To: design team. Subject: kick-off, folding eight-rotor drone frame

Inspection and mapping operators want a bare eight-rotor frame with folding arms and fixed landing gear. They fit their own electrics, fly from a van, and pay for whatever breaks. We plan 150 a year at a works cost of EUR 1,400 or less.

It must carry:
- eight motors on a 1,080 mm diagonal, 47 N full thrust each, 15-inch propellers, M3 holes on 25 to 35 mm circles
- a speed controller per motor, 55 x 24 x 12 mm, in moving air
- control boards with M3 holes on 30.5 or 45 mm squares
- a 3 kg battery, 200 x 90 x 70 mm, changed without tools
- a 2.5 kg camera on four M3 screws in a 45 mm square, with 280 mm free below that square

The frame may weigh 3.5 kg; take-off mass is 10 kg. Folded and standing on its gear, it must fit 600 x 600 x 560 mm. Arms fold without tools and without unplugging a wire. Once up, they must have no play, even when worn. People will lean on them: allow 100 N downward at a motor. Allow landings on level ground at three times the weight.

It works outdoors in sun, dust and drizzle, from -10 to 40 °C. A broken leg must be changed with hand tools while the hub stays shut.

We are a small machine shop that also routes sheet. Sheet and tube should come from stock we already keep, and tooling for the whole frame is capped at EUR 3,000.

---

**Where eight long arms go**

The 1,080 mm diagonal puts neighbouring motors 1,080 x sin 22.5° = 413 mm apart. A 15-inch propeller is 381 mm across, so the discs pass with 32 mm between them. Two loads size an arm: 47 N up at each burst of full thrust, and 100 N down when somebody leans on it.

I first try folding the arms sideways round the hub. With hinges 170 mm from the centre, neighbouring hinges are only 130 mm apart. A folded arm of over 400 mm would cross the next ones, and the arms would have to stack in height. Arms that unplug would break the wiring. So they fold down.

That sets the height. The pivot is 445 mm above the ground and the tip of a motor mount is 412 mm from it, so a plumb arm clears the ground by 33 mm. The four side arms meet the landing gear after 82.6°; the others travel the full 95°, from 5° above level to plumb.

**Plates and tubes on this budget**

The hub is two flat 2 mm plates, 39 mm apart, with a milled hinge block at each corner as their spacer. A moulded shell would be smoother, but its tool alone would take the tooling money. An arm at full thrust puts 47 x 373 = 17.5 N m into its block. The plates take that as a pair of forces of 17,500 / 41 = 430 N, and four M3 screws in the bottom plate bear on it at 430 / (4 x 3 x 2) = 18 MPa. Somebody leaning at 100 N makes that 910 N and 38 MPa.

For sheet and tube, carbon-epoxy is the stiff choice. We don't stock it, and it costs several times as much as the phenolic laminate we do keep. The cost aim decides for phenolic everywhere but in the arm tubes. I keep to tube sizes in which carbon is also sold (25 x 23, 20 x 18 and 16 x 14 mm), so a later change of the legs or skids would leave the fittings alone.

The arm tube's section modulus is 435 mm³ and the motor is 331 mm from the socket's mouth. Full thrust gives 47 x 331 / 435 = 36 MPa. Stiffness decides: in phenolic, at a modulus of 7 GPa, the motor would rise about 15 mm at full thrust and 4 mm in hover. So the arm tubes are carbon-epoxy, ordered with at least 50 GPa along their length. That leaves 15 x 7 / 50 = 2.1 mm at full thrust and 0.6 mm in hover.

**A lock without play**

The pivot sits low in the block and a 3 mm catch pin crosses the arm's fork 11 mm above it. At that leverage, 0.1 mm of play at the catch pin is 0.1 x 373 / 11 = 3.4 mm at the motor. A plain locking pin needs clearance, so it would rattle. A thumbscrew has no play, but there would be eight to tighten before each flight.

I separate the two jobs. Thrust presses the fork's tail onto the block's milled floor: 17,500 / 13 = 1,350 N on 46 mm², or 29 MPa. A lever with a hook only keeps it there. The hook's face is a 5° wedge, which holds by friction and moves further in as parts wear; it has 2° of travel for that. Its spring gives 13 N, or 13 x 22 / 27 = 10.6 N at the hook. Opening takes 11 to 18 N at the finger tip. A ramp on the hook lets a rising arm snap in.

Leaning on an arm loads the latch, not the floor: 100 x 373 / 11 = 3,400 N. I estimate 470 MPa at the hook's root, and 7075 aluminium, which yields at 500, would leave a margin of only 6%. So the lever is 17-4PH stainless steel, aged to a yield of 1,170 MPa, and its notch runs out into a wide round. A window lightens it below the line of pull. The steel above the window is 3.6 mm thick at its thinnest and takes 3,400 / (3.6 x 10) = 94 MPa. It lies 2 mm off the line of pull there, which adds at worst 3,400 x 2 x 6 / (10 x 3.6²) = 315 MPa in bending. The pivot is hardened 420 stainless, ground to 3.97 mm.

**From tube to motor**

The socket is a fork and a slit sleeve in one milled piece. Two clamp screws grip the tube, two M2 screws key it against twisting, and epoxy fills the seat's play behind the slit. Socket and tube are therefore replaced together.

The motor mount is a hollow 6061 box, open below, with a split collar. Its slots take M3 on circles from 23 to 39 mm. The speed controller lies inside, with four vents in each flank and a routed grille beneath. The two nose mounts are the same piece in red, and their covers have extra louvres. Casting would suit the shape, but 1,200 a year does not pay for a die within our cap.

Motor leads run through the tube and the fork, then over the catch pin and the lever's barrel. They are tied inside the block with 25 mm of slack, so folding unplugs nothing.

**Under the hub**

Four legs splay 19° to a track of 471 mm. A tray hangs 108 mm below the hub and clamps to each leg, which shortens the free part of the leg. At three times the weight each foot takes 74 N, and the leg sees 28 MPa at the clamp. The leg sockets screw from below into nuts pressed into the bottom plate, so a leg or its socket comes off with the hub shut.

The battery rides on a slotted plate in two grooved rails. Two bought ring plungers lock it as it is pushed home. Straps on a fixed tray would save the rails, but the operator would be threading them between the hangers at each change. There is 100 mm between battery plate and hub, less 3 mm for screw heads. The plate slides out at the nose, so the nose arms must be up.

The canopy is vacuum-formed ASA: an injection mould for 150 a year is out of the question. The skid caps need a small two-part rubber mould. The latch springs are coiled from wire. The other pieces we make are routed, sawn, turned or milled. Screws, nuts, dowel pins, washers, plungers and pinch labels are bought.

**Putting it together**

Each hinge is built on the bench with its lever, spring and complete arm, then screwed to the bottom plate. Standoffs, leg sockets and hangers follow. The side panels slide down grooves in the blocks, which hold them upright while the top plate goes on. Then come tray, landing gear, battery plate and canopy, and last a pinch label beside each hinge.

**Against the brief**

- Motor diagonal, propellers, motor and board holes: met, with 1,080 mm, 32 mm between discs, slots for 23 to 39 mm circles and holes on both board squares.
- Speed controller: met for room, about 60 x 34 x 22 mm for 55 x 24 x 12; its cooling is to be tested.
- Battery: met, 97 mm of height for a 70 mm pack, and no tools.
- Camera: met for its holes and for height, 317 mm under the mounting face against 280; the tray's sag in a hard landing is to be tested.
- Mass: met on the estimate, 3.16 to 3.46 kg against 3.5, but the top of that has only 0.04 kg to spare; to be weighed before release, and lightened if over. The steel levers are 8 x 49 g = 0.39 kg of it. Their windows save 8 x 1 cm³ x 7.8 g/cm³ = 0.06 kg, and the rails, cut back on the outside between their screws, save 0.02 kg. Without both the top would be 3.54, which is over.
- Take-off mass: in doubt. 10 - 3.46 - 3 - 2.5 = 1.04 kg is left for all the operator's electrics, 0.13 kg an arm; we must ask what theirs weigh.
- Folded size: met bare, about 526 x 490 x 502 mm against 600 x 600 x 560. That leaves 37 mm a side for motors, whose height operators must still give.
- Folding without tools or unplugging: met for the bare frame. A plumb arm holds its motor's axis only 72 mm above the ground, and a 15-inch propeller reaches 190 mm from it, so it needs folding propellers, blades held up along the arm; operators have yet to agree. The hinge is open, though, and can pinch a finger. So each has a pinch warning beside it on the top plate, and the instructions must tell the operator to hold the arm by its tube while it swings.
- No play: the wedge is there for it; wear is to be tested.
- Full thrust: to be tested. The tube's 36 MPa comes back at every burst of thrust, on carbon-epoxy with drilled holes, and an arm that snaps in flight brings 10 kg down. The bend is 2.1 mm where phenolic would give 15, and its effect on control must be tested before anyone relies on it. The carbon tube has to be bought in and adds to the works cost.
- 100 N on an arm: missed on paper by the catch pin. Across the hook it bends at 3,400 x 10 / 8 / 2.65 = 1,600 MPa, and hardened 420 yields near 1,500. A 4 mm pin would see 680 and must be drawn in; the pivot must be worked out likewise. The rest is to be tested. I estimate 470 MPa at the hook's root against a yield of 1,170, and the tube sees 76 MPa. The latch must be tested oiled, catch pin included: the wedge needs a friction of tan 5° = 0.09, and oiled steel on steel may give little more.
- Hard landing: to be tested. The skids reach well past the legs and will bend until the tees, 4.4 mm up, touch the ground.
- Weather: to be tested. Cut laminate edges can take up water, and the steel screws want oil. Lever slots and mount vents let in drizzle and dust, so the buyer must be asked to seal the electronics. In the wet, carbon corrodes bare aluminium and steel that touch it, so the test must take in both ends of the arm tubes.
- Leg change with the hub shut: met. Lever pins and the hangers' upper screws do need the top plate off.
- Sheet and tube from stock: missed for the eight arm tubes, which are bought in; the rest is the laminate we keep. This stays open until the shop agrees.
- Works cost and tooling: not costed. Only the canopy and the skid caps need forming tools. Stock laminate, flat plates, the formed canopy and shared pieces serve it; the carbon arm tubes and hardened levers raise it and must be in the sum.

design.py (build123d, millimetres) builds the pieces and their assembly, and ends with product, the parts list, where each made piece names the folder of its shop programs. Its other words: bodies: what moves as one, the first standing still; joins: how the copies of a body hold; joints: a tree, each at 0 in the pose drawn; after: joints that move first; holds_by: the pair that keeps a setting, or hand, or load; stops: copies that meet at the end of a range; springs: their two ends; order: each copy with the way it comes from, and how far; show: about six seconds of the product at work; comes_out: pulls right out; carries: the load of its use; yearly: how many are made in a year; spec: the ratings, loads, sizes and flows of such a product; tools: tool points with their payload. Part 1 of 2:

FILE: design.py
"""Folding eight-arm carbon multirotor frame with landing gear and a sliding battery plate, sold bare."""
import math
from functools import cache

from build123d import *


LAMINATE, CARBON = "phenolic laminate", "carbon fibre epoxy"  # the arm tubes' carbon has at least 50 GPa along the tube
ALLOY, LEVER_STEEL = "aluminium 6061-T6", "stainless steel 17-4PH"  # the levers are aged to H900, a yield of 1170 MPa

# Threads: pitch, core drill and clearance drill. Screws, plugs and pivots go in with medium threadlocker;
# it would craze the canopy, whose screws take a dry nylon patch.
PITCH = {2: 0.4, 2.5: 0.45, 3: 0.5, 6: 1}
CORE = {2: 1.6, 2.5: 2.05, 3: 2.5, 6: 5}
CLEAR = {2: 2.2, 2.5: 2.7, 3: 3.2}
KEY = 2  # the radial screws that key an arm tube against twisting
RUN_OUT = 1.5  # core hole beyond a blind thread
LEAD_IN = 0.4
SEAT_PLAY = 0.1  # bores over their stock tubes
SLIT = 1.2

# Hub
WHEELBASE = 1080
ARMS = [22.5 + 45 * k for k in range(8)]  # azimuths; the nose is at 270
NOSE_ARMS, SIDE_ARMS = (5, 6), (0, 3, 4, 7)
PLATE, HUB_DEPTH, HUB_UNDER = 2, 43, 427
HUB_TOP, HUB_GAP = HUB_UNDER + HUB_DEPTH, HUB_DEPTH - 2 * PLATE
HUB_FLAT, TOP_EAR, BOTTOM_EAR = 146, 167, 159
PANEL_FACE, PANEL_T, PANEL_L, PANEL_PLAY = 144, 1.5, 86.6, 0.3
PANEL_NIP = 0.08  # between its tabs a panel is higher than the blocks, and the plates spring onto it
TAB_AT, TAB_W, TAB_RELIEF, TAB_SLOT = 22.5, 8, 1.8, (10.4, 2)  # the panels' tabs stand in slots of both plates
LAMP_AT, LAMP_WINDOW = (-22, 1), (14, 15)
PORTS = [((0, 107), 0), ((0, -107), 0), ((-107, 0), 90)]
PORT = (14.5, 7.5)
MAST_AT, MAST_SQUARE, MAST_D = [(0, 127), (0, -127), (-127, 0)], 17, 2.2
MAST_HOLES = [(x + i * MAST_SQUARE / 2, y + j * MAST_SQUARE / 2) for x, y in MAST_AT for i, j in ((0, 0), (1, 1), (1, -1), (-1, 1), (-1, -1))]
MAST_HOLES += [(i * x, j * y) for x, y in ((122.5, 17), (133, 13.5)) for i in (1, -1) for j in (1, -1)]
AERIAL_HOLES = [(x, 113) for x in (-32.5, -25, 25, 32.5)]
BOARD_SQUARES = (30.5, 45)
BOARD_HOLES = [(i * s / 2, j * s / 2) for s in BOARD_SQUARES for i in (1, -1) for j in (1, -1)]
HATCH_R, HATCH = 56, (30, 64)  # wiring hatches under the canopy
LEAD_AT, LEAD_SLOT = [(0, 85), (0, -85)], (36, 16)  # ways for XT90 battery leads
POST_D, POST_AT = 6.35, [(i * 54, j * 54) for i in (1, -1) for j in (1, -1)]  # standoffs
END_TAP = 7

# Canopy
CANOPY_HALF, CANOPY_CORNER, CANOPY_EAVE, CANOPY_H, CANOPY_ROOF = 88, 54, 21, 32, 42
CANOPY_WALL, CANOPY_EDGE, CANOPY_RIM, CANOPY_EAR = 1.6, 3, 1, 4.5
CANOPY_DRAFT = 3
CANOPY_SCREWS = [(i * 92.5, j * 55.5) for i in (1, -1) for j in (1, -1)]
NOTCH_W, NOTCH_H = 5, 5.5
ARROW_AT, ARROW, ARROW_H = -76, (16, 14), 0.6  # raised heading arrow
CANOPY_HOLE = 3.6  # lets the plastic grow in the sun
NUT_HOLE = 4.2  # for the M3 broaching nuts of canopy, leg sockets and payload
LABEL, LABEL_AT = (20, 18, 0.2), -37  # pinch warnings on the top plate, and their place from the pivot

# Fold hinge: x runs outward from the pivot, z up
PIVOT_R, PIVOT_UP, DIHEDRAL = 170, 16, 5
PIVOT_Z = HUB_UNDER + PLATE + PIVOT_UP
BLOCK_W, BLOCK_GAP = 32, 20
BLOCK_TOP, BLOCK_FOOT = HUB_GAP - PIVOT_UP, -PIVOT_UP
NOSE, NOSE_TOP, BROW, BLOCK_BACK, BLOCK_HEEL = 6, 14.5, -3, -50, -42
FLOOR, BLOCK_CHAMFER, CORNER = -6, 0.5, 1.6
BLOCK_WINDOWS = [((-15.75, 15.5), (12.5, 10), CORNER), ((-35.5, 8.5), (8, 22), 3.5)]  # the inner one takes the tie of the motor leads
GROOVE_AT, GROOVE_W, GROOVE_DEPTH, GROOVE_FLARE = -21.4, 2.2, 1.6, (0.5, 1.5)  # holds a panel's end upright while the hub is open
MOUTH = (1.2, 0.5)  # length and width of the channel's lead-in
SCREW_ROW = 13
TOP_SCREWS = [(x, s * SCREW_ROW) for x in (-6, -26, -46) for s in (1, -1)]
FOOT_SCREWS = [(x, s * SCREW_ROW) for x in (-15, -36) for s in (1, -1)]
PIVOT_D, PIVOT_PLAY, PIVOT_HEAD, PIVOT_SLOT, PIVOT_SLOT_DEPTH = 4, 0.03, (5.5, 1.6), 1.2, 0.8
PIVOT_SHANK, PIVOT_RELIEF, PIVOT_L = BLOCK_W - 1, (2.3, 0.9), BLOCK_W + 2.5  # the shank bears in both cheeks and ends short of the nut
PIN_D, PIN_PRESS, PIN_PLAY, PUNCH_D = 3, 0.03, 0.03, 2.5
CATCH = (0, 11)
FOLD, SIDE_FOLD = 90 + DIHEDRAL, 82.6  # the side arms come to rest on the landing gear

# Latch: thrust presses the fork's tail onto the block's floor, and a wedge on the hook keeps it there
LEVER_PIN, LEVER_PIN_D, LEVER_EYE, LEVER_FOOT, LEVER_SWING = (-27, 11), 4, 5, -14.5, 7.5
BARREL_D, BARREL_W = 9, BLOCK_GAP - 0.4  # backs the lever pin up to the cheeks, and carries the motor leads clear of the lever
FINGER_W, HOOK_W, STEM_T, STEM_FACE = 6, 10, 3.2, -16.8
FINGER_ARC = 55
FINGERS = [(31, 9, 0), (-20, 10, -FINGER_ARC)]  # height where each leaves the stem, radius, first angle
WEDGE, TAKE_UP = 5, 2  # degrees: the hook's self-locking slope, and how much further the lever can shut as the latch wears
HOOK_DRAW = 0.03  # the play of the pins, which the wedge draws out
HOOK_TOP, HOOK_LAND, HOOK_NOSE, RAMP_FOOT = CATCH[1] + PIN_D / 2, 1, 8.3, 3
RAMP_LEAN, RAMP_KNEE, RAMP_BLEND = 36, 8.5, 30  # the ramp leans from upright above its knee, so that a dry catch pin slides up it
CRADLE_SLOPE, CRADLE_BACK, CRADLE_R = 25, -3, 5  # the hook's root runs out into a wide round
HOOK_UNDER, HOOK_CHIN, HOOK_SLOT = -2.5, -5.4, 4.3  # the hook closes round the pivot, which passes through a slot in it
LEVER_WINDOW = ((-18, 4.5), (-12, 4.5), 8)  # lightens the lever below the line of pull
WELL_BACK, WELL_W = -30, HOOK_W + 0.4
WELL_FRONT = round(STEM_FACE + (LEVER_PIN[1] - BLOCK_FOOT) * math.radians(TAKE_UP), 1)
TOP_SLOT, FOOT_SLOT, SLOT_W = (-24.5, -13.5), (-25.5, -15.2), 6.6
SPRING_Z, SPRING_BOSS, SPRING_SEAT, SEAT_D, PLUG_L = -11, -24.5, -21.5, 5, 6
SPRING_D, SPRING_WIRE, SPRING_COILS, SPRING_FREE = 4.7, 0.7, 10, 18.5  # 13 N shut, 23 N open
SPRING_L = SPRING_SEAT - BLOCK_HEEL - PLUG_L

# Arm socket, about the pivot
ARM_D, ARM_UP = 25, 4
TUBE_WALL = 1
SLEEVE_D, SLEEVE_FROM, SLEEVE_TO, SLEEVE_SEAT = 29, 6.5, 42, 9  # epoxy fills the seat's play behind the clamp
SILL = ARM_UP - SLEEVE_D / 2  # the sleeve of a plumb arm rests on it
FORK_W, FORK_GAP, FORK_TOP, FORK_BACK, TAIL, TAIL_TOP = 19.4, 10.4, 14.5, -4, -16, 4
WIRE_WAY, WAY_TO = (-9.2, 17.2), SLEEVE_SEAT + 0.3  # bottom and top; the leads pass over the catch pin
WASHER, WASHER_SEAT = (4.3, 9, 0.8), (9.2, 0.55)  # thrust washers, glued in; the pivot's nut draws the cheeks 0.1 in onto them
LUG_W, LUG_FROM, LUG_R, LUG_Z, LUG_BLEND = 10, 29, 2.9, -13.6, 2.5
LUG_SCREWS, SLEEVE_SCREW = (32.5, 38.5), 22
SAW_D, SLEEVE_SAW = 32, (34, -23.5)  # centre of the slitting saw at the slit's end

# Motor mount, about the motor axis on the tube's centre line
MOUNT_TOP, MOUNT_UNDER, DECK, MOUNT_ROOT, COVER_T = 13, -11.5, 2.5, -40, 1.5
MOUNT_X = round((WHEELBASE / 2 - PIVOT_R) / math.cos(math.radians(DIHEDRAL)) + (ARM_UP + MOUNT_TOP) * math.tan(math.radians(DIHEDRAL)))
FLANK = ((-29, 22), (28.2, 26.4))
MOUNT_SHAPE = [(50.3, 0, 30), (29.2, 22.2, 3.3), (*FLANK[1], 1.2), (*FLANK[0], 3.3), (-31.5, 24.3, 2.5), (-35.3, 24.3, 2.5), (MOUNT_ROOT, 17.5, 0)]
CAVITY_SHAPE = [(48, 0, 19), (19.2, 24.1, 5), (-27.5, 20.5, 5), (-38, 13.5, 5)]  # room for a speed controller
COVER_SCREWS = [(x, s * y) for x, y in ((-33, 21.3), (25.2, 23.1)) for s in (1, -1)]
COVER_TAP = 5.5
MOTOR_RELIEF, MOTOR_SLOT, MOTOR_CIRCLES = 16, 3.2, (23, 39)  # M3 on bolt circles of 23 to 39 mm
WINDOW_SHAPE = [(16, 0, 6), (30.3, 14.2, 3.3), (36.5, 0, 17)]
VENT_LEVELS, VENT_W, VENT_CUTTER, VENT_DEPTH, VENT_SPAN = (-6, -1.7, 2.6, 6.9), 2, 16, 2.5, (-19.5, 16)
COLLAR_D, COLLAR_END, COLLAR_SEAT, FLARE, COLLAR_WAY = 28, -74, -43, 3.5, 20
EAR_X, EAR_Y, EAR_R, EAR_H = (-69.5, -55.5), 15.6, 2.6, 13
COLLAR_SCREW, COLLAR_SAW_D, COLLAR_SAW = -68.5, 20, (-51.5, 22)
PAD_D, PAD_TOP = 4.2, 14.5  # gives a key screw one diameter of thread; under its head
CHEVRONS, CHEVRON = (-61, -53.5, -46), (4.7, 5.5)
GRILLE_RINGS, GRILLE_W, GRILLE_WEB = (4, 8.8, 13.6, 18.4), 2.4, 2
LOUVRES, LOUVRE_L = [(x, (k - 2.5) * 4.4) for x in (-28, 27.5) for k in range(6)], 10
END_PLAY = 0.5  # a tube seats in its socket and stops short of the collar's floor
ARM_L = MOUNT_X + COLLAR_SEAT - SLEEVE_SEAT - END_PLAY
ARM_HOLES = (SLEEVE_SCREW - SLEEVE_SEAT, MOUNT_X + COLLAR_SCREW - SLEEVE_SEAT)

# Landing gear
SPLAY, LEG_X, LEG_Y, LEG_D = 19, 93.5, 69, 20
SKID_D, SKID_L, CAP_D = 16, 480, 28
SKID_Z = CAP_D / 2
LEG_SPAN = (HUB_UNDER - SKID_Z) / math.cos(math.radians(SPLAY))
CUP_D, CUP_L, CUP_SEAT, CUP_WAY = 23, 27, 5, 16
FLANGE_T, FLANGE_Y, FLANGE_R, FLANGE_PAD = 6, 16, 4.5, (5, 12.8)  # screwed from below, on pads of that thickness from that y outward
CUP_LUG, CUP_LUG_R, CUP_LUG_W, CUP_SAW, WITNESS_Z, WITNESS_D = (14.4, -21), 3.2, 10, (24.5, -20), -17, 2.5
TEE_TOP, TEE_SEAT, TEE_R, TEE_BOLT, TEE_PINCH = 37, 13.5, 9.6, 27, 10.3
SKID_SEAT, LEG_SEAT = SKID_D + 0.05, LEG_D + 0.2  # the tee's slit closes further at the top, so both tubes are gripped together
BOLT_FACE, PINCH_FACE = (6, 11.1), (4.8, 8.6)  # spot faces: diameter, and distance from the slit
LEG_L = round(LEG_SPAN - CUP_SEAT - TEE_SEAT, 2)
CAP_END, CAP_GRIP = 5, 0.8  # the cap's floor, and its stretch over the skid
CAP_SHAPE = [(11, 0), (12.8, 2), (12.8, 5.5), (11.5, 6), (11.5, 10), (14, 11), (14, 20), (11.5, 21), (11.5, 25.5), (13, 26), (13, 30), (11, 32)]

# Battery tray
TRAY_UNDER = 317
TRAY_TOP = TRAY_UNDER + PLATE
DROP = HUB_UNDER - TRAY_TOP
TRAY_HALF, TRAY_FRONT, TRAY_BACK, TRAY_EAR = 85, -116, 117, 118
TRAY_SHAPE = [(TRAY_HALF, TRAY_FRONT, 8), *[(x, s * LEG_Y + y, r) for s in (-1, 1) for x, y, r in ((TRAY_HALF, -11, 9), (TRAY_EAR, -9, 8.5), (TRAY_EAR, 9, 8.5), (TRAY_HALF, 11, 9))],
              (TRAY_HALF, TRAY_BACK, 5)]
SLED_UP, SLED_BACK, SLED_HALF, SLED_CHAMFER = 6, 110, 71.2, 0.4
SLED_Z = TRAY_TOP + SLED_UP
SLED_SHAPE = [(83, TRAY_FRONT, 6), (83, -101, 5), (SLED_HALF, -94, 6), (SLED_HALF, SLED_BACK, 4)]
STRAP_SLOT, STRAP_PITCH = (20, 3.2), 8.2
STRAP_ROWS = [(-85, 9, 7), (-43, 17.2, 7), (0, 17.2, 7), (43, 17.2, 7), (85, 9, 8)]  # y, first x, slots a side
GRIP_AT, GRIP_SLOT = (0, -104), (20, 4)
TRAY_SLOTS, TRAY_SLOT = [(x, y) for x in (-52, -32, -12, 12, 32, 52) for y, _, _ in STRAP_ROWS if y or abs(x) > 12], (28, 10)
PAYLOAD_NUTS = [(i * BOARD_SQUARES[1] / 2, j * BOARD_SQUARES[1] / 2) for i in (1, -1) for j in (1, -1)]  # M3 on a 45 mm square, for a gimbal's damper plate
RAIL, RAIL_AT, RAIL_GROOVE = (8, 165, 11), (73, 22.5), (2.5, 2.4)
RAIL_RAMP, RAIL_FLARE = (16, 0.2), (6, 10.2)  # length, and height at the mouth, of the groove's lower and upper lead-in
RAIL_SCREWS = [(1.2, y) for y in (-55, 0, 55)]
RAIL_RELIEF = (3.5, 43)  # depth and length of the lightening cuts between the screws
HANGER, HANGER_AT = (7, 11), [(i * 80.5, j * 51) for i in (1, -1) for j in (1, -1)]
HANGER_HOLES, HANGER_FLUTE = [20 + 10 * k for k in range(8)], (6.5, 9.5, 3.4, 0.8)
HANGER_HEX, HEX_CORNER = 6.5, 1.2  # across flats
UPRIGHT, UPRIGHT_AT = (12, 6), [(s * 27, SLED_BACK + 3) for s in (1, -1)]
UPRIGHT_EYE, UPRIGHT_WINDOW, UPRIGHT_PITCH = 54.5, (8, 39), 44
CLAMP_T, CLAMP_BAR, CLAMP_R, CLAMP_GAP, CLAMP_Y, CLAMP_LUGS, STRAP_R = 8, (36, 14), 12.5, 0.4, 14.2, (6.5, 4.5), 11.6
CLAMP_Z = TRAY_UNDER - CLAMP_T / 2
CLAMP_X = LEG_X + (HUB_UNDER - CLAMP_Z) * math.tan(math.radians(SPLAY))
CLAMP_SCREW = -25
PLUNGER_AT, PLUNGER_LIFT, PLUNGER_HOLE = [(s * 76, -109) for s in (1, -1)], 4, 3.5
PLUNGER_RAMP, RAMP_D = 25, 6.35  # a hollow ramp in the tray's edge lifts each pin as the plate is pushed home

LEGS = [(turn, s * LEG_Y) for turn in (0, 180) for s in (1, -1)]
FLANGE_SCREWS = [(i * LEG_X, j * LEG_Y + k * FLANGE_Y) for i in (1, -1) for j in (1, -1) for k in (1, -1)]
TRAY_EAR_SCREWS = [(i * (CLAMP_X + CLAMP_SCREW), j * LEG_Y) for i in (1, -1) for j in (1, -1)]
TRAY_RAIL_SCREWS = [(s * (RAIL_AT[0] + x), RAIL_AT[1] + y) for s in (1, -1) for x, y in RAIL_SCREWS]
STRAP_SLOTS = [(s * (x + k * STRAP_PITCH), y) for y, x, count in STRAP_ROWS for s in (1, -1) for k in range(count)]
LOW, HIGH = (Align.CENTER, Align.CENTER, Align.MIN), (Align.CENTER, Align.CENTER, Align.MAX)


def turned(x, y, angle):
    c, s = math.cos(math.radians(angle)), math.sin(math.radians(angle))
    return x * c - y * s, x * s + y * c


def at_hinges(points):
    """Points about a pivot, repeated at every corner of the hub."""
    return [turned(PIVOT_R + x, y, a) for a in ARMS for x, y in points]


def rounded(corners):
    """A face through (x, y, corner radius)."""
    with BuildSketch() as sketch:
        Polygon(*[c[:2] for c in corners], align=None)
        for x, y, r in corners:
            if r:
                fillet(sketch.vertices().sort_by_distance((x, y, 0))[0], r)
    face = sketch.face()
    return face if face.normal_at().Z > 0 else -face


def ring_slot(r, start, arc, width):
    """A round-ended slot along an arc about the origin, anticlockwise from start."""
    w, end = width / 2, start + arc
    tip = lambda angle, side: turned(r, side * w, angle)
    with BuildSketch() as sketch:
        with BuildLine():
            ThreePointArc(*[turned(r + w, 0, a) for a in (start, start + arc / 2, end)])
            ThreePointArc(turned(r + w, 0, end), tip(end, 1), turned(r - w, 0, end))
            ThreePointArc(*[turned(r - w, 0, a) for a in (end, start + arc / 2, start)])
            ThreePointArc(turned(r - w, 0, start), tip(start, -1), turned(r + w, 0, start))
        make_face()
    return sketch.face()


def about_x(half):
    return half + [(x, -y, r) for x, y, r in reversed(half) if y]


def about_y(half):
    return half + [(-x, y, r) for x, y, r in reversed(half)]


def blind_thread(size, depth):
    """A tapped hole down from each current location, with its core hole."""
    Cylinder(size / 2, depth, align=HIGH, mode=Mode.SUBTRACT)
    Cylinder(CORE[size] / 2, depth + RUN_OUT, align=HIGH, mode=Mode.SUBTRACT)


def bore(d, depth):
    """A tube's seat down from each current location, with its lead-in."""
    Cylinder(d / 2, depth, align=HIGH, mode=Mode.SUBTRACT)
    Cone(d / 2, d / 2 + LEAD_IN, LEAD_IN, align=HIGH, mode=Mode.SUBTRACT)


def drilled(points, d):
    """Holes through the current sketch."""
    with Locations(*points):
        Circle(d / 2, mode=Mode.SUBTRACT)


def hub_blank(ear, slot):
    """An octagon with an ear and a lever slot at each corner, and two tab slots on each side."""
    half = math.radians(22.5)
    root = (HUB_FLAT - BLOCK_W / 2 * math.sin(half)) / math.cos(half)
    corner = [(root, -BLOCK_W / 2, 6), (ear, -BLOCK_W / 2, 1.5), (ear, BLOCK_W / 2, 1.5), (root, BLOCK_W / 2, 6)]
    outline = rounded([(*turned(x, y, a), r) for a in ARMS for x, y, r in corner])
    with BuildSketch() as sketch:
        add(outline)
        with PolarLocations(PIVOT_R + sum(slot) / 2, 8, ARMS[0]):
            RectangleRounded(slot[1] - slot[0], SLOT_W, 0.8, mode=Mode.SUBTRACT)
        with PolarLocations(PANEL_FACE - PANEL_T / 2, 8), Locations((0, TAB_AT), (0, -TAB_AT)):
            SlotOverall(*TAB_SLOT, rotation=90, mode=Mode.SUBTRACT)
    return sketch.sketch


TOP_HOLES = {CLEAR[3]: at_hinges(TOP_SCREWS) + POST_AT + BOARD_HOLES + AERIAL_HOLES, MAST_D: MAST_HOLES, NUT_HOLE: CANOPY_SCREWS}
BOTTOM_HOLES = {CLEAR[3]: at_hinges(FOOT_SCREWS) + POST_AT + BOARD_HOLES + HANGER_AT + UPRIGHT_AT, NUT_HOLE: FLANGE_SCREWS}
TRAY_HOLES = {CLEAR[3]: HANGER_AT + UPRIGHT_AT + TRAY_EAR_SCREWS + TRAY_RAIL_SCREWS, PLUNGER_HOLE: PLUNGER_AT, NUT_HOLE: PAYLOAD_NUTS}
SLED_HOLES = {6.1: PLUNGER_AT}
COVER_HOLES = {CLEAR[2.5]: COVER_SCREWS}
PANEL_HOLES = {TAB_RELIEF: [(i * TAB_AT + k * (TAB_W / 2 + TAB_RELIEF / 3), j * (HUB_GAP - PANEL_PLAY) / 2) for i in (1, -1) for j in (1, -1) for k in (1, -1)]}


def make_top_plate():
    with BuildPart() as part:
        with BuildSketch():
            add(hub_blank(TOP_EAR, TOP_SLOT))
            for at, angle in PORTS:
                with Locations(at):
                    RectangleRounded(*PORT, 0.8, rotation=angle, mode=Mode.SUBTRACT)
            with PolarLocations(HATCH_R, 4):
                RectangleRounded(*HATCH, 6, mode=Mode.SUBTRACT)
            for d, points in TOP_HOLES.items():
                drilled(points, d)
        extrude(amount=PLATE)
    return part.part


def make_bottom_plate():
    with BuildPart() as part:
        with BuildSketch():
            add(hub_blank(BOTTOM_EAR, FOOT_SLOT))
            with Locations(*LEAD_AT):
                SlotOverall(*LEAD_SLOT, mode=Mode.SUBTRACT)
            for d, points in BOTTOM_HOLES.items():
                drilled(points, d)
        extrude(amount=PLATE)
    return part.part


def panel_blank():
    shoulder, crown, inner, outer = (HUB_GAP - PANEL_PLAY) / 2, (HUB_GAP + PANEL_NIP) / 2, TAB_AT - TAB_W / 2, TAB_AT + TAB_W / 2
    edge = [(PANEL_L / 2, shoulder, 1), (outer, shoulder, 0), (outer, HUB_DEPTH / 2, 0.8), (inner, HUB_DEPTH / 2, 0.8), (inner, crown, 0)]
    outline = rounded(about_x(about_y(edge)))
    with BuildSketch() as sketch:
        add(outline)
        drilled(PANEL_HOLES[TAB_RELIEF], TAB_RELIEF)
    return sketch.sketch


def make_side_panel():
    with BuildPart() as part:
        extrude(panel_blank(), PANEL_T)
    return part.part


def make_front_panel():
    with BuildPart() as part:
        with BuildSketch():
            add(panel_blank())
            with Locations(LAMP_AT):
                RectangleRounded(*LAMP_WINDOW, 0.8, mode=Mode.SUBTRACT)
        extrude(amount=PANEL_T)
    return part.part


def make_standoff():
    with BuildPart() as part:
        Cylinder(POST_D / 2, HUB_GAP, align=LOW)
        with Locations(Pos(0, 0, HUB_GAP), Rot(180, 0, 0)):
            blind_thread(3, END_TAP)
    return part.part


def canopy_plan(inset):
    half, corner = CANOPY_HALF - inset, CANOPY_CORNER - inset * math.tan(math.radians(22.5))
    return [(*turned(half, s * corner, a), 0) for a in (0, 90, 180, 270) for s in (-1, 1)]


def canopy_form(inset):
    """Eight drafted walls under a hipped roof: the outside, or at the wall's thickness the inside."""
    rise = (CANOPY_H - CANOPY_EAVE) / (CANOPY_HALF - CANOPY_ROOF)
    with BuildPart() as part:
        extrude(rounded(canopy_plan(inset)), CANOPY_H, taper=CANOPY_DRAFT)
        with BuildSketch(Plane.XY.offset(-inset)):
            Rectangle(*[2 * (CANOPY_ROOF + CANOPY_H / rise)] * 2)
        with BuildSketch(Plane.XY.offset(CANOPY_H - inset)):
            Rectangle(2 * CANOPY_ROOF, 2 * CANOPY_ROOF)
        loft(ruled=True, mode=Mode.INTERSECT)
        fillet([e for e in part.edges() if e.center().Z > 1], CANOPY_EDGE - inset)
        with BuildSketch(Plane((0, ARROW_AT, CANOPY_H - inset + rise * (ARROW_AT + CANOPY_ROOF)), (1, 0, 0), (0, -rise, 1))):
            Polygon((0, -ARROW[1] / 2), (ARROW[0] / 2, ARROW[1] / 2), (-ARROW[0] / 2, ARROW[1] / 2), align=None)
        extrude(amount=ARROW_H, taper=45)
    return part.part


def make_canopy():
    with BuildPart() as part:
        with BuildSketch() as rim:
            add(rounded([(x, y, CANOPY_EDGE + CANOPY_RIM) for x, y, _ in canopy_plan(-CANOPY_RIM)]))
            with Locations(*CANOPY_SCREWS):
                Circle(CANOPY_EAR)
            with Locations(*[(x * 0.96, y * 0.96) for x, y in CANOPY_SCREWS]):
                Circle(CANOPY_EAR)
            drilled(CANOPY_SCREWS, CANOPY_HOLE)
        extrude(amount=CANOPY_WALL)
        add(canopy_form(0))
        add(canopy_form(CANOPY_WALL), mode=Mode.SUBTRACT)
        with BuildSketch(Plane.XZ.offset(CANOPY_HALF)):  # cable notch at the nose
            SlotOverall(2 * NOTCH_H, NOTCH_W, rotation=90)
        extrude(amount=4, both=True, mode=Mode.SUBTRACT)
    return part.part


CHANNEL = [(BLOCK_BACK - 1, BLOCK_GAP / 2, 0), (NOSE - MOUTH[0], BLOCK_GAP / 2, 0), (NOSE + MOUTH[0], BLOCK_GAP / 2 + 2 * MOUTH[1], 0)]
GROOVE = [(GROOVE_W / 2, BLOCK_FOOT, 0), (GROOVE_W / 2, BLOCK_TOP - GROOVE_FLARE[1], 0), (GROOVE_W / 2 + GROOVE_FLARE[0], BLOCK_TOP, 0)]


def make_hinge_block():
    nose = lambda z: NOSE / math.cos(math.radians(DIHEDRAL)) - z * math.tan(math.radians(DIHEDRAL))  # leans with the raised sleeve
    cheek = [(BLOCK_BACK, BLOCK_TOP, 0), (BROW, BLOCK_TOP, 0), (BROW, NOSE_TOP, CORNER), (nose(NOSE_TOP), NOSE_TOP, CORNER), (nose(FLOOR), FLOOR, NOSE),
             (SILL, FLOOR, 0), (SILL, BLOCK_FOOT, 0), (BLOCK_HEEL, BLOCK_FOOT, 0), (BLOCK_HEEL, 3, 3.5), (BLOCK_BACK, 11, 0)]
    with BuildPart() as part:
        with BuildSketch(Plane.XZ):
            add(rounded(cheek))
            for at, size, r in BLOCK_WINDOWS:
                with Locations(at):
                    RectangleRounded(*size, r, mode=Mode.SUBTRACT)
        extrude(amount=BLOCK_W / 2, both=True)
        sides = part.faces().sort_by(Axis.Y)
        chamfer([e for f in (sides[0], sides[-1]) for e in f.outer_wire().edges() if e.center().X > SILL - 0.1], BLOCK_CHAMFER)
        extrude(Pos(0, 0, FLOOR) * rounded(about_x(CHANNEL)), HUB_GAP, mode=Mode.SUBTRACT)
        for s in (1, -1):
            extrude(Plane.XZ.offset(s * BLOCK_W / 2) * Pos(GROOVE_AT, 0) * rounded(about_y(GROOVE)), GROOVE_DEPTH, both=True, mode=Mode.SUBTRACT)
        with BuildSketch(Plane.XY.offset(FLOOR)), Locations(((WELL_BACK + WELL_FRONT) / 2, 0)):  # stops the lever while the arm is folded
            RectangleRounded(WELL_FRONT - WELL_BACK, WELL_W, CORNER)
        extrude(amount=BLOCK_FOOT - FLOOR, mode=Mode.SUBTRACT)
        with Locations(*[(x, y, BLOCK_TOP) for x, y in TOP_SCREWS], *[Pos(x, y, BLOCK_FOOT) * Rot(180, 0, 0) for x, y in FOOT_SCREWS]):
            blind_thread(3, END_TAP)
        with BuildSketch(Plane.XZ):
            Circle(PIVOT_D / 2)
            with Locations(CATCH):
                Circle(PUNCH_D / 2)
            with Locations(LEVER_PIN):
                Circle((LEVER_PIN_D - PIN_PRESS) / 2)
        extrude(amount=BLOCK_W / 2, both=True, mode=Mode.SUBTRACT)
        with Locations(Pos(BLOCK_HEEL, 0, SPRING_Z) * Rot(0, -90, 0)):  # M6 for the spring's plug
            Cylinder(6 / 2, WELL_BACK - BLOCK_HEEL, align=HIGH, mode=Mode.SUBTRACT)
    return part.part


def hook_outline():
    """The hook's face leans by WEDGE from square to the line between lever pin and catch pin; its tip is level with that pin's crest, and its ramp lets the rising arm snap in."""
    lean = math.atan2(CATCH[1] - LEVER_PIN[1], CATCH[0] - LEVER_PIN[0]) - math.radians(WEDGE)
    face = lambda z: CATCH[0] + (PIN_D / 2 - HOOK_DRAW) / math.cos(lean) - (z - CATCH[1]) * math.tan(lean)
    cradle = round(CATCH[1] - (CATCH[0] - LEVER_PIN[0]) * math.radians(TAKE_UP) - CORNER * math.tan(math.radians(90 - WEDGE - CRADLE_SLOPE) / 2), 1) - 0.1
    hollow = cradle - (face(cradle) - CRADLE_BACK) * math.tan(math.radians(CRADLE_SLOPE))
    crest = face(HOOK_TOP) + HOOK_LAND
    knee = crest + (HOOK_TOP - RAMP_KNEE) * math.tan(math.radians(RAMP_LEAN))
    back, crown = LEVER_PIN[0] - LEVER_EYE, LEVER_PIN[1] + LEVER_EYE
    return rounded([(-5, HOOK_UNDER, 4), (-2, HOOK_CHIN, 4), (4, HOOK_CHIN, 5), (HOOK_NOSE, -1, 5), (HOOK_NOSE, RAMP_FOOT, 6), (knee, RAMP_KNEE, RAMP_BLEND), (crest, HOOK_TOP, 1.2),
                    (face(HOOK_TOP), HOOK_TOP, 0.3), (face(cradle), cradle, CORNER), (CRADLE_BACK, hollow, CRADLE_R), (-8, CATCH[1], 4), (STEM_FACE - STEM_T / 2, crown, 4), (back, crown, LEVER_EYE),
                    (back, LEVER_PIN[1] - 3, 4), (SPRING_BOSS, 0, 4), (SPRING_BOSS, LEVER_FOOT, 1), (-19, LEVER_FOOT, 1), (-19, HOOK_UNDER, 2)])


def pivot_slot():
    """The pivot's path through the hook; its upper end stops the lever open."""
    r, shut = math.hypot(*LEVER_PIN), math.degrees(math.atan2(-LEVER_PIN[1], -LEVER_PIN[0]))
    slack = math.degrees((HOOK_SLOT - PIVOT_D + PIVOT_PLAY) / 2 / r)
    return Pos(*LEVER_PIN) * ring_slot(r, shut - TAKE_UP, TAKE_UP + LEVER_SWING - slack, HOOK_SLOT)


def make_latch_lever():
    stem = STEM_FACE - STEM_T / 2
    with BuildPart() as part:
        with BuildSketch(Plane.XZ):
            with Locations((stem, (FINGERS[0][0] + FINGERS[1][0]) / 2)):
                Rectangle(STEM_T, FINGERS[0][0] - FINGERS[1][0])
            for z, r, start in FINGERS:
                add(Pos(stem - r, z) * ring_slot(r, start, FINGER_ARC, STEM_T))
        extrude(amount=FINGER_W / 2, both=True)
        extrude(Plane.XZ * hook_outline(), HOOK_W / 2, both=True)
        extrude(Plane.XZ * pivot_slot(), HOOK_W / 2, both=True, mode=Mode.SUBTRACT)
        with BuildSketch(Plane.XZ):
            slot_between(*LEVER_WINDOW)
        extrude(amount=HOOK_W / 2, both=True, mode=Mode.SUBTRACT)
        with Locations(Pos(LEVER_PIN[0], 0, LEVER_PIN[1]) * Rot(90, 0, 0)):
            Cylinder(BARREL_D / 2, BARREL_W)
            Hole((LEVER_PIN_D + PIN_PLAY) / 2)
        with Locations(Pos(SPRING_BOSS, 0, SPRING_Z) * Rot(0, -90, 0)):
            Cylinder(SEAT_D / 2, SPRING_SEAT - SPRING_BOSS, align=HIGH, mode=Mode.SUBTRACT)
    return part.part


def make_pivot_pin():
    """A hinge bolt with a ground shank: its origin is under the head, and its M3 end points to -z."""
    head, shank, neck = PIVOT_HEAD[0] / 2, (PIVOT_D - PIVOT_PLAY) / 2, PIVOT_RELIEF[0] / 2
    with BuildPart() as part:
        with BuildSketch(Plane.XZ):
            Polygon((0, -PIVOT_L), (1.1, -PIVOT_L), (1.5, 0.4 - PIVOT_L), (1.5, -PIVOT_SHANK - PIVOT_RELIEF[1]), (neck, -PIVOT_SHANK - PIVOT_RELIEF[1]),
                    (neck, -PIVOT_SHANK), (shank - LEAD_IN, -PIVOT_SHANK), (shank, LEAD_IN - PIVOT_SHANK), (shank, 0), (head, 0), (head, PIVOT_HEAD[1] - 0.3),
                    (head - 0.3, PIVOT_HEAD[1]), (0, PIVOT_HEAD[1]), align=None)
        revolve(axis=Axis.Z)
        with Locations((0, 0, PIVOT_HEAD[1])):
            Box(2 * head, PIVOT_SLOT, PIVOT_SLOT_DEPTH, align=HIGH, mode=Mode.SUBTRACT)
    return part.part


def tube(d, wall, length):
    with BuildPart() as part:
        with BuildSketch():
            Circle(d / 2)
            Circle(d / 2 - wall, mode=Mode.SUBTRACT)
        extrude(amount=length)
    return part.part


def make_latch_spring():
    return tube(SPRING_D, SPRING_WIRE, SPRING_L)


FORK_CATCH = turned(*CATCH, -DIHEDRAL)
SOLE = [turned(x, FLOOR, -DIHEDRAL) for x in (TAIL, SILL + 1.5)]  # lies on the block's floor and takes the thrust


def make_arm_socket():
    sole = [(*SOLE[0], 0.4), (*SOLE[1], 0), (FORK_BACK, FLOOR, 0)]
    fork = [(SLEEVE_FROM, FLOOR, 0), (SLEEVE_FROM, FORK_TOP, 0), (FORK_BACK, FORK_TOP, 1.5), (FORK_BACK, TAIL_TOP, CORNER), (sole[0][0], TAIL_TOP, 1.5), *sole]
    with BuildPart() as part:
        with BuildSketch(Plane.YZ.offset(LUG_FROM)) as mouth:  # the clamp lug under the sleeve
            with Locations((0, ARM_UP)):
                Circle(SLEEVE_D / 2)
            Rectangle(LUG_W, LUG_R - LUG_Z, align=(Align.CENTER, Align.MAX))
            fillet([v for v in mouth.vertices() if LUG_Z < v.Y < 0], LUG_BLEND)
        extrude(amount=SLEEVE_TO - LUG_FROM)
        fillet(part.edges().filter_by(Axis.Y).group_by(Axis.Z)[0], LUG_R)
        with BuildSketch(Plane.YZ.offset(SLEEVE_FROM)), Locations((0, ARM_UP)):
            Circle(SLEEVE_D / 2)
        extrude(amount=LUG_FROM - SLEEVE_FROM)
        extrude(Plane.XZ * rounded(fork), FORK_W / 2, both=True)
        with Locations((SLEEVE_FROM, 0, 0)):
            Box(-2 * TAIL, FORK_GAP, 2 * SLEEVE_D, align=(Align.MAX, Align.CENTER, Align.CENTER), mode=Mode.SUBTRACT)
        with BuildSketch(Plane.YZ.offset(SLEEVE_FROM)), Locations((0, sum(WIRE_WAY) / 2)):  # way for the motor leads
            RectangleRounded(FORK_GAP, WIRE_WAY[1] - WIRE_WAY[0], 3.3)
        extrude(amount=WAY_TO - SLEEVE_FROM, mode=Mode.SUBTRACT)
        with Locations(Pos(SLEEVE_TO, 0, ARM_UP) * Rot(0, 90, 0)):
            bore(ARM_D + SEAT_PLAY, SLEEVE_TO - SLEEVE_SEAT)
        with BuildSketch(Plane.XZ):
            Circle(PIVOT_D / 2)
            with Locations(FORK_CATCH):
                Circle((PIN_D - PIN_PRESS) / 2)
            with Locations(*[(x, LUG_Z) for x in LUG_SCREWS]):
                Circle(2.5 / 2)
        extrude(amount=FORK_W / 2, both=True, mode=Mode.SUBTRACT)
        with Locations(*[Pos(x, LUG_W / 2, LUG_Z) * Rot(-90, 0, 0) for x in LUG_SCREWS]):
            Cylinder(CLEAR[2.5] / 2, LUG_W / 2, align=HIGH, mode=Mode.SUBTRACT)
        with Locations(*[Pos(0, s * FORK_W / 2, 0) * Rot(-s * 90, 0, 0) for s in (1, -1)]):
            Cylinder(WASHER_SEAT[0] / 2, WASHER_SEAT[1], align=HIGH, mode=Mode.SUBTRACT)
        with BuildSketch(Plane.XZ), Locations((SLEEVE_SAW[0] + SAW_D / 2, SLEEVE_SAW[1])):
            SlotCenterToCenter(SAW_D, SAW_D)
        extrude(amount=SLIT / 2, both=True, mode=Mode.SUBTRACT)
        with Locations((SLEEVE_SCREW, 0, ARM_UP)):
            Hole(KEY / 2)
    return part.part


def make_arm_tube():
    with BuildPart() as part:
        add(tube(ARM_D, TUBE_WALL, ARM_L))
        with Locations(*[Pos(0, 0, z) * Rot(0, 90, 0) for z in ARM_HOLES]):
            Hole(CLEAR[KEY] / 2)
    return part.part


def vent_path(side):
    """Ends of the vent cutter's path along one flank."""
    (x0, y0), (x1, y1) = FLANK
    return [(x, side * (y0 + (x - x0) * (y1 - y0) / (x1 - x0) + VENT_CUTTER / 2 - VENT_DEPTH)) for x in VENT_SPAN]


def chevron_paths():
    return [[(x - CHEVRON[0], CHEVRON[1]), (x, 0), (x - CHEVRON[0], -CHEVRON[1])] for x in CHEVRONS]


def slot_between(a, b, width):
    """A round-ended slot in the current sketch."""
    SlotCenterPoint(((a[0] + b[0]) / 2, (a[1] + b[1]) / 2), b, width)


def make_motor_mount():
    r = COLLAR_D / 2
    with BuildPart() as part:
        with BuildSketch():  # the collar flares into the body
            add(rounded([(MOUNT_ROOT - 2 * FLARE, 0, 0), (MOUNT_ROOT - 2 * FLARE, r, 0), (MOUNT_ROOT, r, FLARE), (MOUNT_ROOT, r + FLARE + 0.1, 0), (MOUNT_ROOT + 1, r + FLARE + 0.1, 0), (MOUNT_ROOT + 1, 0, 0)]))
        revolve(axis=Axis.X)
        split(bisect_by=Plane.XY.offset(MOUNT_TOP), keep=Keep.BOTTOM)
        split(bisect_by=Plane.XY.offset(MOUNT_UNDER), keep=Keep.TOP)
        extrude(Pos(0, 0, MOUNT_UNDER) * rounded(about_x(MOUNT_SHAPE)), MOUNT_TOP - MOUNT_UNDER)
        with BuildSketch(Plane.YZ.offset(COLLAR_END)):
            Circle(r)
        extrude(amount=MOUNT_ROOT - COLLAR_END)
        with Locations((COLLAR_SCREW, 0, 0)):
            Cylinder(PAD_D / 2, 2 * PAD_TOP)
        for x in EAR_X:
            extrude(rounded(about_x([(x + EAR_R + 1.3, 0, 0), (x + EAR_R + 1.3, r - 2, 0), (x + EAR_R - 0.5, EAR_Y + EAR_R, EAR_R),
                                     (x - EAR_R + 0.5, EAR_Y + EAR_R, EAR_R), (x - EAR_R - 1.3, r - 2, 0), (x - EAR_R - 1.3, 0, 0)])), EAR_H / 2, both=True)
        extrude(Pos(0, 0, MOUNT_UNDER) * rounded(about_x(CAVITY_SHAPE)), MOUNT_TOP - DECK - MOUNT_UNDER, mode=Mode.SUBTRACT)
        with Locations(Pos(COLLAR_END, 0, 0) * Rot(0, -90, 0)):
            bore(ARM_D + SEAT_PLAY, COLLAR_SEAT - COLLAR_END)
            Cylinder(COLLAR_WAY / 2, MOUNT_ROOT + 4 - COLLAR_END, align=HIGH, mode=Mode.SUBTRACT)
        with BuildSketch(Plane.XY.offset(MOUNT_TOP)):  # motor face
            Circle(MOTOR_RELIEF / 2)
            with PolarLocations(sum(MOTOR_CIRCLES) / 4, 4, 45):
                SlotCenterToCenter((MOTOR_CIRCLES[1] - MOTOR_CIRCLES[0]) / 2, MOTOR_SLOT)
            with PolarLocations(0, 2):
                add(rounded(about_x(WINDOW_SHAPE)))
        extrude(amount=-DECK, mode=Mode.SUBTRACT)
        with BuildSketch(*[Plane.XY.offset(z) for z in VENT_LEVELS]):
            for side in (1, -1):
                slot_between(*vent_path(side), VENT_CUTTER)
        extrude(amount=VENT_W / 2, both=True, mode=Mode.SUBTRACT)
        with BuildSketch():
            for a, tip, b in chevron_paths():
                slot_between(a, tip, SLIT)
                slot_between(b, tip, SLIT)
        extrude(amount=COLLAR_D, both=True, mode=Mode.SUBTRACT)
        with BuildSketch():
            for s in (1, -1):
                slot_between((COLLAR_END, s * COLLAR_SAW[1]), (COLLAR_SAW[0], s * COLLAR_SAW[1]), COLLAR_SAW_D)
        extrude(amount=SLIT / 2, both=True, mode=Mode.SUBTRACT)
        with Locations(*[(x, s * EAR_Y, 0) for x in EAR_X for s in (1, -1)]):
            Cylinder(CLEAR[2.5] / 2, EAR_H / 2, align=LOW, mode=Mode.SUBTRACT)
            Cylinder(2.5 / 2, EAR_H / 2, align=HIGH, mode=Mode.SUBTRACT)
        with Locations((COLLAR_SCREW, 0, 0)):
            Hole(KEY / 2)
        with Locations(*[Pos(x, y, MOUNT_UNDER) * Rot(180, 0, 0) for x, y in COVER_SCREWS]):
            blind_thread(2.5, COVER_TAP)
    return part.part


def grille_arcs():
    """Radius, start and sweep of each ring vent; the webs are staggered from ring to ring."""
    webs = [math.degrees((GRILLE_W + GRILLE_WEB) / r) for r in GRILLE_RINGS]
    return [(r, 60 * k + a + web / 2, 120 - web) for k, (r, web) in enumerate(zip(GRILLE_RINGS, webs)) for a in (0, 120, 240)]


def make_mount_cover():
    with BuildPart() as part:
        with BuildSketch():
            add(rounded(about_x(MOUNT_SHAPE)))
            for arc in grille_arcs():
                add(ring_slot(*arc, GRILLE_W), mode=Mode.SUBTRACT)
            drilled(COVER_SCREWS, CLEAR[2.5])
        extrude(amount=COVER_T)
    return part.part


def make_nose_cover():
    with BuildPart() as part:
        add(make_mount_cover())
        with BuildSketch(), Locations(*LOUVRES):
            SlotOverall(LOUVRE_L, GRILLE_W)
        extrude(amount=COVER_T, mode=Mode.SUBTRACT)
    return part.part


HUB_FACE = Plane.XY.rotated((0, SPLAY, 0))  # the hub's underside, as a leg's fittings see it


def make_leg_socket():
    """z runs up the leg, from where its axis meets the hub."""
    with BuildPart() as part:
        with BuildSketch(Plane.XY.offset(-FLANGE_T)) as flange:
            Circle(CUP_D / 2)
            slot_between((-1, -FLANGE_Y), (-1, FLANGE_Y), 2 * FLANGE_R)
            fillet([v for v in flange.vertices() if 1 < abs(v.Y) < FLANGE_Y - 1], 5)
        extrude(amount=2 * FLANGE_T)
        with Locations((0, 0, -CUP_L)):
            Cylinder(CUP_D / 2, CUP_L + FLANGE_T, align=LOW)
        split(bisect_by=HUB_FACE, keep=Keep.BOTTOM)
        with BuildSketch(Plane.XZ):
            slot_between((0, CUP_LUG[1]), CUP_LUG, 2 * CUP_LUG_R)
        extrude(amount=CUP_LUG_W / 2, both=True)
        with Locations(Pos(0, 0, -CUP_L) * Rot(180, 0, 0)):
            bore(LEG_D + SEAT_PLAY, CUP_L - CUP_SEAT)
            Hole(CUP_WAY / 2)
        with BuildSketch(Plane.XZ):
            slot_between((CUP_SAW[0], -CUP_L), CUP_SAW, SAW_D)
        extrude(amount=SLIT / 2, both=True, mode=Mode.SUBTRACT)
        with Locations(Pos(CUP_LUG[0], 0, CUP_LUG[1]) * Rot(-90, 0, 0)):
            Cylinder(CLEAR[3] / 2, CUP_LUG_W / 2, align=LOW, mode=Mode.SUBTRACT)
            Cylinder(3 / 2, CUP_LUG_W / 2, align=HIGH, mode=Mode.SUBTRACT)
        with Locations(Pos(0, 0, WITNESS_Z) * Rot(90, 0, 0)):
            Hole(WITNESS_D / 2)
        with Locations(HUB_FACE):
            with Locations(*[(0, s * (FLANGE_PAD[1] + FLANGE_R), -FLANGE_PAD[0]) for s in (1, -1)]):
                Box(CUP_D, 2 * FLANGE_R, FLANGE_T, align=HIGH, mode=Mode.SUBTRACT)
            with Locations((0, FLANGE_Y), (0, -FLANGE_Y)):
                Hole(CLEAR[3] / 2, 2 * FLANGE_T)
    return part.part


def make_leg_tube():
    with BuildPart() as part:
        add(tube(LEG_D, TUBE_WALL, LEG_L))
        with Locations(Pos(0, 0, TEE_BOLT - TEE_SEAT) * Rot(0, 90, 0)):
            Hole(CLEAR[2.5] / 2)
    return part.part


def make_skid_tee():
    """z runs up the leg, from the skid's axis. It is slit down to the skid: a screw above the skid and a bolt through the leg draw it shut on both."""
    with BuildPart() as part:
        with Locations((0, 0, -TEE_R)):
            Cylinder(CUP_D / 2, TEE_TOP + TEE_R, align=LOW)
        with BuildSketch(Plane.XZ):  # the foot is rounded about the skid
            with BuildLine():
                foot = CenterArc((0, 0), TEE_R, 197, 146)
                flank = [foot @ 1 + (foot % 1) * 12, foot @ 0 - (foot % 0) * 12]
                Polyline(foot @ 1, flank[0], (flank[0].X, TEE_TOP), (flank[1].X, TEE_TOP), flank[1], foot @ 0)
            make_face()
        extrude(amount=CUP_D, both=True, mode=Mode.INTERSECT)
        with Locations((0, 0, TEE_TOP)):
            bore(LEG_SEAT, TEE_TOP - TEE_SEAT)
        with Locations(Rot(90, 0, 0)):
            Hole(SKID_SEAT / 2)
        Box(SLIT, CUP_D, TEE_TOP, align=LOW, mode=Mode.SUBTRACT)
        with Locations(Pos(0, 0, TEE_BOLT) * Rot(0, 90, 0)):
            Hole(CLEAR[2.5] / 2)
        with Locations(*[Pos(s * BOLT_FACE[1], 0, TEE_BOLT) * Rot(0, s * 90, 0) for s in (1, -1)]):
            Cylinder(BOLT_FACE[0] / 2, CUP_D / 2, align=LOW, mode=Mode.SUBTRACT)
        with Locations(Pos(0, 0, TEE_PINCH) * Rot(0, 90, 0)):
            Cylinder(CLEAR[2.5] / 2, CUP_D / 2, align=LOW, mode=Mode.SUBTRACT)
            Cylinder(2.5 / 2, CUP_D / 2, align=HIGH, mode=Mode.SUBTRACT)
        with Locations(Pos(PINCH_FACE[1], 0, TEE_PINCH) * Rot(0, 90, 0)):
            Cylinder(PINCH_FACE[0] / 2, CUP_D / 2, align=LOW, mode=Mode.SUBTRACT)
    return part.part


def make_skid_tube():
    with BuildPart() as part:
        with BuildSketch(Plane.XZ):
            Circle(SKID_D / 2)
            Circle(SKID_D / 2 - TUBE_WALL, mode=Mode.SUBTRACT)
        extrude(amount=SKID_L / 2, both=True)
    return part.part


def make_skid_cap():
    length, r = CAP_SHAPE[-1][1], (SKID_D - CAP_GRIP) / 2
    with BuildPart() as part:
        with BuildSketch(Plane.XZ):
            Polygon((0, 0), *CAP_SHAPE, (r + 0.6, length), (r, length - 1), (r, CAP_END), (0, CAP_END), align=None)
        revolve(axis=Axis.Z)
    return part.part


RAMPS = [Pos(x, TRAY_FRONT + 0.1, 0) * Rot(PLUNGER_RAMP - 90, 0, 0) * Pos(0, -RAMP_D / 2, 0) for x, _ in PLUNGER_AT]  # z runs up each ramp's axis


def make_tray_plate():
    with BuildPart() as part:
        with BuildSketch():
            add(rounded(about_y(TRAY_SHAPE)))
            with Locations(*TRAY_SLOTS):
                SlotOverall(*TRAY_SLOT, rotation=90, mode=Mode.SUBTRACT)
            for d, points in TRAY_HOLES.items():
                drilled(points, d)
        extrude(amount=PLATE)
        with Locations(*RAMPS):
            Cylinder(RAMP_D / 2, 4 * RAMP_D, mode=Mode.SUBTRACT)
    return part.part

def make_battery_plate():
    """It lies face down, and its chamfer rides up the rails' ramps."""
    with BuildPart() as part:
        with BuildSketch():
            add(rounded(about_y(SLED_SHAPE)))
            with Locations(*STRAP_SLOTS):
                SlotOverall(*STRAP_SLOT, rotation=90, mode=Mode.SUBTRACT)
            with Locations(GRIP_AT):
                SlotOverall(*GRIP_SLOT, mode=Mode.SUBTRACT)
            for d, points in SLED_HOLES.items():
                drilled(points, d)
        extrude(amount=PLATE)
        chamfer(part.faces().sort_by(Axis.Z)[-1].outer_wire().edges(), SLED_CHAMFER)
    return part.part


def make_rail():
    """Both ends of the groove are flared, so one piece serves both sides."""
    end, lip = RAIL[1] / 2, SLED_UP + RAIL_GROOVE[1]
    groove = [(end - RAIL_RAMP[0], SLED_UP, 0), (end, RAIL_RAMP[1], 0), (end, RAIL_FLARE[1], 0), (end - RAIL_FLARE[0], lip, 0)]
    with BuildPart() as part:
        Box(*RAIL, align=LOW)
        extrude(Plane.YZ.offset(-RAIL[0] / 2) * rounded(about_y(groove)), RAIL_GROOVE[0], mode=Mode.SUBTRACT)
        with BuildSketch(), Locations(*[(RAIL[0] / 2, s * RAIL_SCREWS[-1][1] / 2) for s in (1, -1)]):
            RectangleRounded(2 * RAIL_RELIEF[0], RAIL_RELIEF[1], 3)
        extrude(amount=RAIL[2], mode=Mode.SUBTRACT)
        with Locations(*[Pos(x, y, 0) * Rot(180, 0, 0) for x, y in RAIL_SCREWS]):
            blind_thread(3, END_TAP)
    return part.part


def make_hanger():
    height, length, width, depth = HANGER_FLUTE
    with BuildPart() as part:
        Box(*HANGER, DROP, align=LOW)
        with BuildSketch(Plane.YZ) as holes:
            with Locations(*[(0, z) for z in HANGER_HOLES]):
                RegularPolygon(HANGER_HEX / 2, 6, major_radius=False, rotation=30)
            fillet(holes.vertices(), HEX_CORNER)
        extrude(amount=HANGER[0] / 2, both=True, mode=Mode.SUBTRACT)
        with BuildSketch(Plane.YZ.offset(HANGER[0] / 2)), Locations((0, height)):
            SlotOverall(length, width, rotation=90)
        extrude(amount=-depth, mode=Mode.SUBTRACT)
        with Locations(Pos(0, 0, DROP), Rot(180, 0, 0)):
            blind_thread(3, END_TAP)
    return part.part


def make_upright():
    with BuildPart() as part:
        with BuildSketch(Plane.XZ):
            Rectangle(UPRIGHT[0], DROP, align=(Align.CENTER, Align.MIN))
            with Locations((0, UPRIGHT_EYE)):
                Circle(PUNCH_D / 2, mode=Mode.SUBTRACT)
                with GridLocations(0, UPRIGHT_PITCH, 1, 2):
                    RectangleRounded(*UPRIGHT_WINDOW, CORNER, mode=Mode.SUBTRACT)
        extrude(amount=UPRIGHT[1] / 2, both=True)
        with Locations(Pos(0, 0, DROP), Rot(180, 0, 0)):
            blind_thread(3, END_TAP)
    return part.part


def clamp_lugs(start, length):
    """The two screw lugs of a leg clamp's half, along x."""
    with BuildSketch(Plane.YZ.offset(start)) as sketch:
        SlotCenterToCenter(2 * CLAMP_Y, 2 * EAR_R)
    return extrude(sketch.sketch, length, mode=Mode.PRIVATE)


def make_leg_clamp():
    """Its origin is on the leg's axis, x outward."""
    with BuildPart() as part:
        with BuildSketch() as plan:
            Circle(CLAMP_R)
            Rectangle(*CLAMP_BAR, align=(Align.MAX, Align.CENTER))
            fillet([v for v in plan.vertices() if v.X > 1 - CLAMP_BAR[0] and abs(v.Y) > 1], 4)
            fillet(plan.vertices().group_by(Axis.X)[0], 2)
        extrude(amount=CLAMP_T / 2, both=True)
        split(bisect_by=Plane.YZ.offset(-CLAMP_GAP / 2), keep=Keep.BOTTOM)
        add(clamp_lugs(-CLAMP_LUGS[0], CLAMP_LUGS[0] - CLAMP_GAP / 2))
        with Locations(Rot(0, -SPLAY, 0)):
            Hole((LEG_D + SEAT_PLAY) / 2)
        with Locations(*[Pos(0, s * CLAMP_Y, 0) * Rot(0, 90, 0) for s in (1, -1)]):
            Hole(2.5 / 2, CLAMP_T)
        with Locations((CLAMP_SCREW, 0, 0)):
            Hole(3 / 2)
    return part.part


def make_clamp_cap():
    with BuildPart() as part:
        with Locations(Rot(0, -SPLAY, 0)):
            Cylinder(STRAP_R, 3 * CLAMP_T)
        with Locations((CLAMP_GAP / 2, 0, 0)):
            Box(2 * STRAP_R, 3 * STRAP_R, CLAMP_T, align=(Align.MIN, Align.CENTER, Align.CENTER), mode=Mode.INTERSECT)
        add(clamp_lugs(CLAMP_GAP / 2, CLAMP_LUGS[1] - CLAMP_GAP / 2))
        with Locations(Rot(0, -SPLAY, 0)):
            Hole((LEG_D + SEAT_PLAY) / 2)
        with Locations(*[Pos(0, s * CLAMP_Y, 0) * Rot(0, 90, 0) for s in (1, -1)]):
            Hole(CLEAR[2.5] / 2)
    return part.part


# Bought parts


@cache
def cap_screw(size, length):
    head, key = {2: (3.8, 1.5), 2.5: (4.5, 2), 3: (5.5, 2.5)}[size]
    with BuildPart() as part:
        Cylinder(head / 2, size, align=LOW)
        chamfer(part.edges().sort_by(Axis.Z)[-1], size / 10)
        Cylinder(size / 2, length, align=HIGH)
        with BuildSketch(Plane.XY.offset(size)):
            RegularPolygon(key / 2, 6, major_radius=False)
        extrude(amount=-0.55 * size, mode=Mode.SUBTRACT)
    return part.part


def set_screw(size, length):
    with BuildPart() as part:
        Cylinder(size / 2, length, align=HIGH)
        chamfer(part.edges().sort_by(Axis.Z)[0], 0.12 * size)
        with BuildSketch():
            RegularPolygon(size / 4, 6, major_radius=False)
        extrude(amount=-2.3, mode=Mode.SUBTRACT)
    return part.part


def dowel(d, length):
    with BuildPart() as part:
        Cylinder(d / 2, length, align=LOW)
        chamfer(part.edges().filter_by(GeomType.CIRCLE), 0.3)
    return part.part


def make_thrust_washer():
    return tube(WASHER[1], (WASHER[1] - WASHER[0]) / 2, WASHER[2])


def make_pinch_label():
    with BuildPart() as part:
        with BuildSketch():
            RectangleRounded(*LABEL[:2], 2)
        extrude(amount=LABEL[2])
    return part.part


def make_press_nut():
    with BuildPart() as part:
        Cylinder(5.56 / 2, 1.5, align=LOW)
        Cylinder(NUT_HOLE / 2 + 0.04, 1.5, align=HIGH)  # its 4.68 mm knurl broaches its way into the laminate; drawn smooth
        Hole(3 / 2)
    return part.part


@cache
def hex_nut(size, flats, height):
    with BuildPart() as part:
        with BuildSketch():
            RegularPolygon(flats / 2, 6, major_radius=False)
            Circle(size / 2, mode=Mode.SUBTRACT)
        extrude(amount=height)
    return part.part


def make_plunger_body():
    """Ring-pull index plunger, M6 x 0.75 with a 3 mm pin; z = 0 bears on the plate."""
    with BuildPart() as part:
        with BuildSketch():
            RegularPolygon(5, 6, major_radius=False)
        extrude(amount=3)
        Cylinder(4, 6, align=LOW)
        Cylinder(6 / 2, 5.5, align=HIGH)
        Hole(1.55)
        Cylinder(2.3, PLUNGER_LIFT + 1, align=LOW, mode=Mode.SUBTRACT)
    return part.part


def make_plunger_pin():
    with BuildPart() as part:
        with Locations((0, 0, -SLED_UP - 2 * PLATE)):
            Cylinder(1.5, SLED_UP + 2 * PLATE + 6, align=LOW)
        chamfer(part.edges().sort_by(Axis.Z)[0], 0.5)
        Cylinder(2.2, 1, align=LOW)
        with Locations((0, 0, 6)):
            Cylinder(2.5, 6, align=LOW)
        with Locations(Pos(0, 0, 18) * Rot(0, 90, 0)):
            Torus(7.8, 0.75)
    return part.part


# Where things stand
DOWN, OUT, IN, LEFT, RIGHT = Rot(180, 0, 0), Rot(0, 90, 0), Rot(0, -90, 0), Rot(-90, 0, 0), Rot(90, 0, 0)  # z toward -z, +x, -x, +y, -y
HINGES = [Rot(0, 0, a) * Pos(PIVOT_R, 0, PIVOT_Z) for a in ARMS]
ROOTS = [h * Rot(0, -DIHEDRAL, 0) for h in HINGES]
MOUNTS = [r * Pos(MOUNT_X, 0, ARM_UP) for r in ROOTS]
TAIL_ARMS = [k for k in range(8) if k not in NOSE_ARMS]
PANELS = [Rot(0, 0, 45 * k) * Pos(0, PANEL_T - PANEL_FACE, HUB_UNDER + HUB_DEPTH / 2) * RIGHT for k in range(8)]
LEG_TOPS = [Rot(0, 0, turn) * Pos(LEG_X, y, HUB_UNDER) * Rot(0, -SPLAY, 0) for turn, y in LEGS]
TEES = [top * Pos(0, 0, -LEG_SPAN) for top in LEG_TOPS]
SKIDS = [tee * Pos(0, -LEG_Y, 0) for tee in TEES[::2]]
CLAMPS = [Rot(0, 0, turn) * Pos(CLAMP_X, y, CLAMP_Z) for turn, y in LEGS]
PLUNGERS = [Pos(x, y, SLED_Z + PLATE) for x, y in PLUNGER_AT]
PRESS_NUTS = [*[Pos(x, y, HUB_TOP - PLATE) * DOWN for x, y in CANOPY_SCREWS], *[Pos(x, y, TRAY_TOP) for x, y in PAYLOAD_NUTS], *[Pos(x, y, HUB_UNDER + PLATE) for x, y in FLANGE_SCREWS]]

if __name__ == "__main__":
    block, lever, socket, mount, cover, nose_cover = make_hinge_block(), make_latch_lever(), make_arm_socket(), make_motor_mount(), make_mount_cover(), make_nose_cover()
    pivot, spring, plug, washer, arm_tube = make_pivot_pin(), make_latch_spring(), set_screw(6, PLUG_L), make_thrust_washer(), make_arm_tube()
    panel, standoff, press_nut, hanger, upright, rail = make_side_panel(), make_standoff(), make_press_nut(), make_hanger(), make_upright(), make_rail()
    leg_socket, leg_tube, tee, skid, skid_cap = make_leg_socket(), make_leg_tube(), make_skid_tee(), make_skid_tube(), make_skid_cap()
    clamp, clamp_cap, plunger, plunger_pin, plunger_nut = make_leg_clamp(), make_clamp_cap(), make_plunger_body(), make_plunger_pin(), hex_nut(6, 10, 3)
    lever_pin, catch_pin, pinch_label = dowel(LEVER_PIN_D, BLOCK_W), dowel(PIN_D, 18), make_pinch_label()
    assembly = Compound(children=[
        Pos(0, 0, HUB_UNDER) * make_bottom_plate(),  # Bottom plate-1
        Pos(0, 0, HUB_TOP - PLATE) * make_top_plate(),  # Top plate-1
        PANELS[0] * make_front_panel(),  # Front panel-1
        *[p * panel for p in PANELS[1:]],  # Side panel
        *[Pos(x, y, HUB_UNDER + PLATE) * standoff for x, y in POST_AT],  # Standoff
        *[p * cap_screw(3, 8) for p in [Pos(x, y, HUB_UNDER) * DOWN for x, y in POST_AT] + [Pos(x, y, HUB_TOP) for x, y in POST_AT]],  # Standoff screw
        Pos(0, 0, HUB_TOP) * make_canopy(),  # Canopy-1
        *[p * press_nut for p in PRESS_NUTS],  # Press nut
        *[Pos(x, y, HUB_TOP + CANOPY_WALL) * cap_screw(3, 5) for x, y in CANOPY_SCREWS],  # Canopy screw
        *[h * Pos(LABEL_AT, 0, HUB_TOP - PIVOT_Z) * pinch_label for h in HINGES],  # Pinch label
        *[h * block for h in HINGES],  # Hinge block
        *[Pos(x, y, HUB_TOP) * cap_screw(3, 8) for x, y in at_hinges(TOP_SCREWS)],  # Top screw
        *[Pos(x, y, HUB_UNDER) * DOWN * cap_screw(3, 8) for x, y in at_hinges(FOOT_SCREWS)],  # Foot screw
        *[h * lever for h in HINGES],  # Latch lever
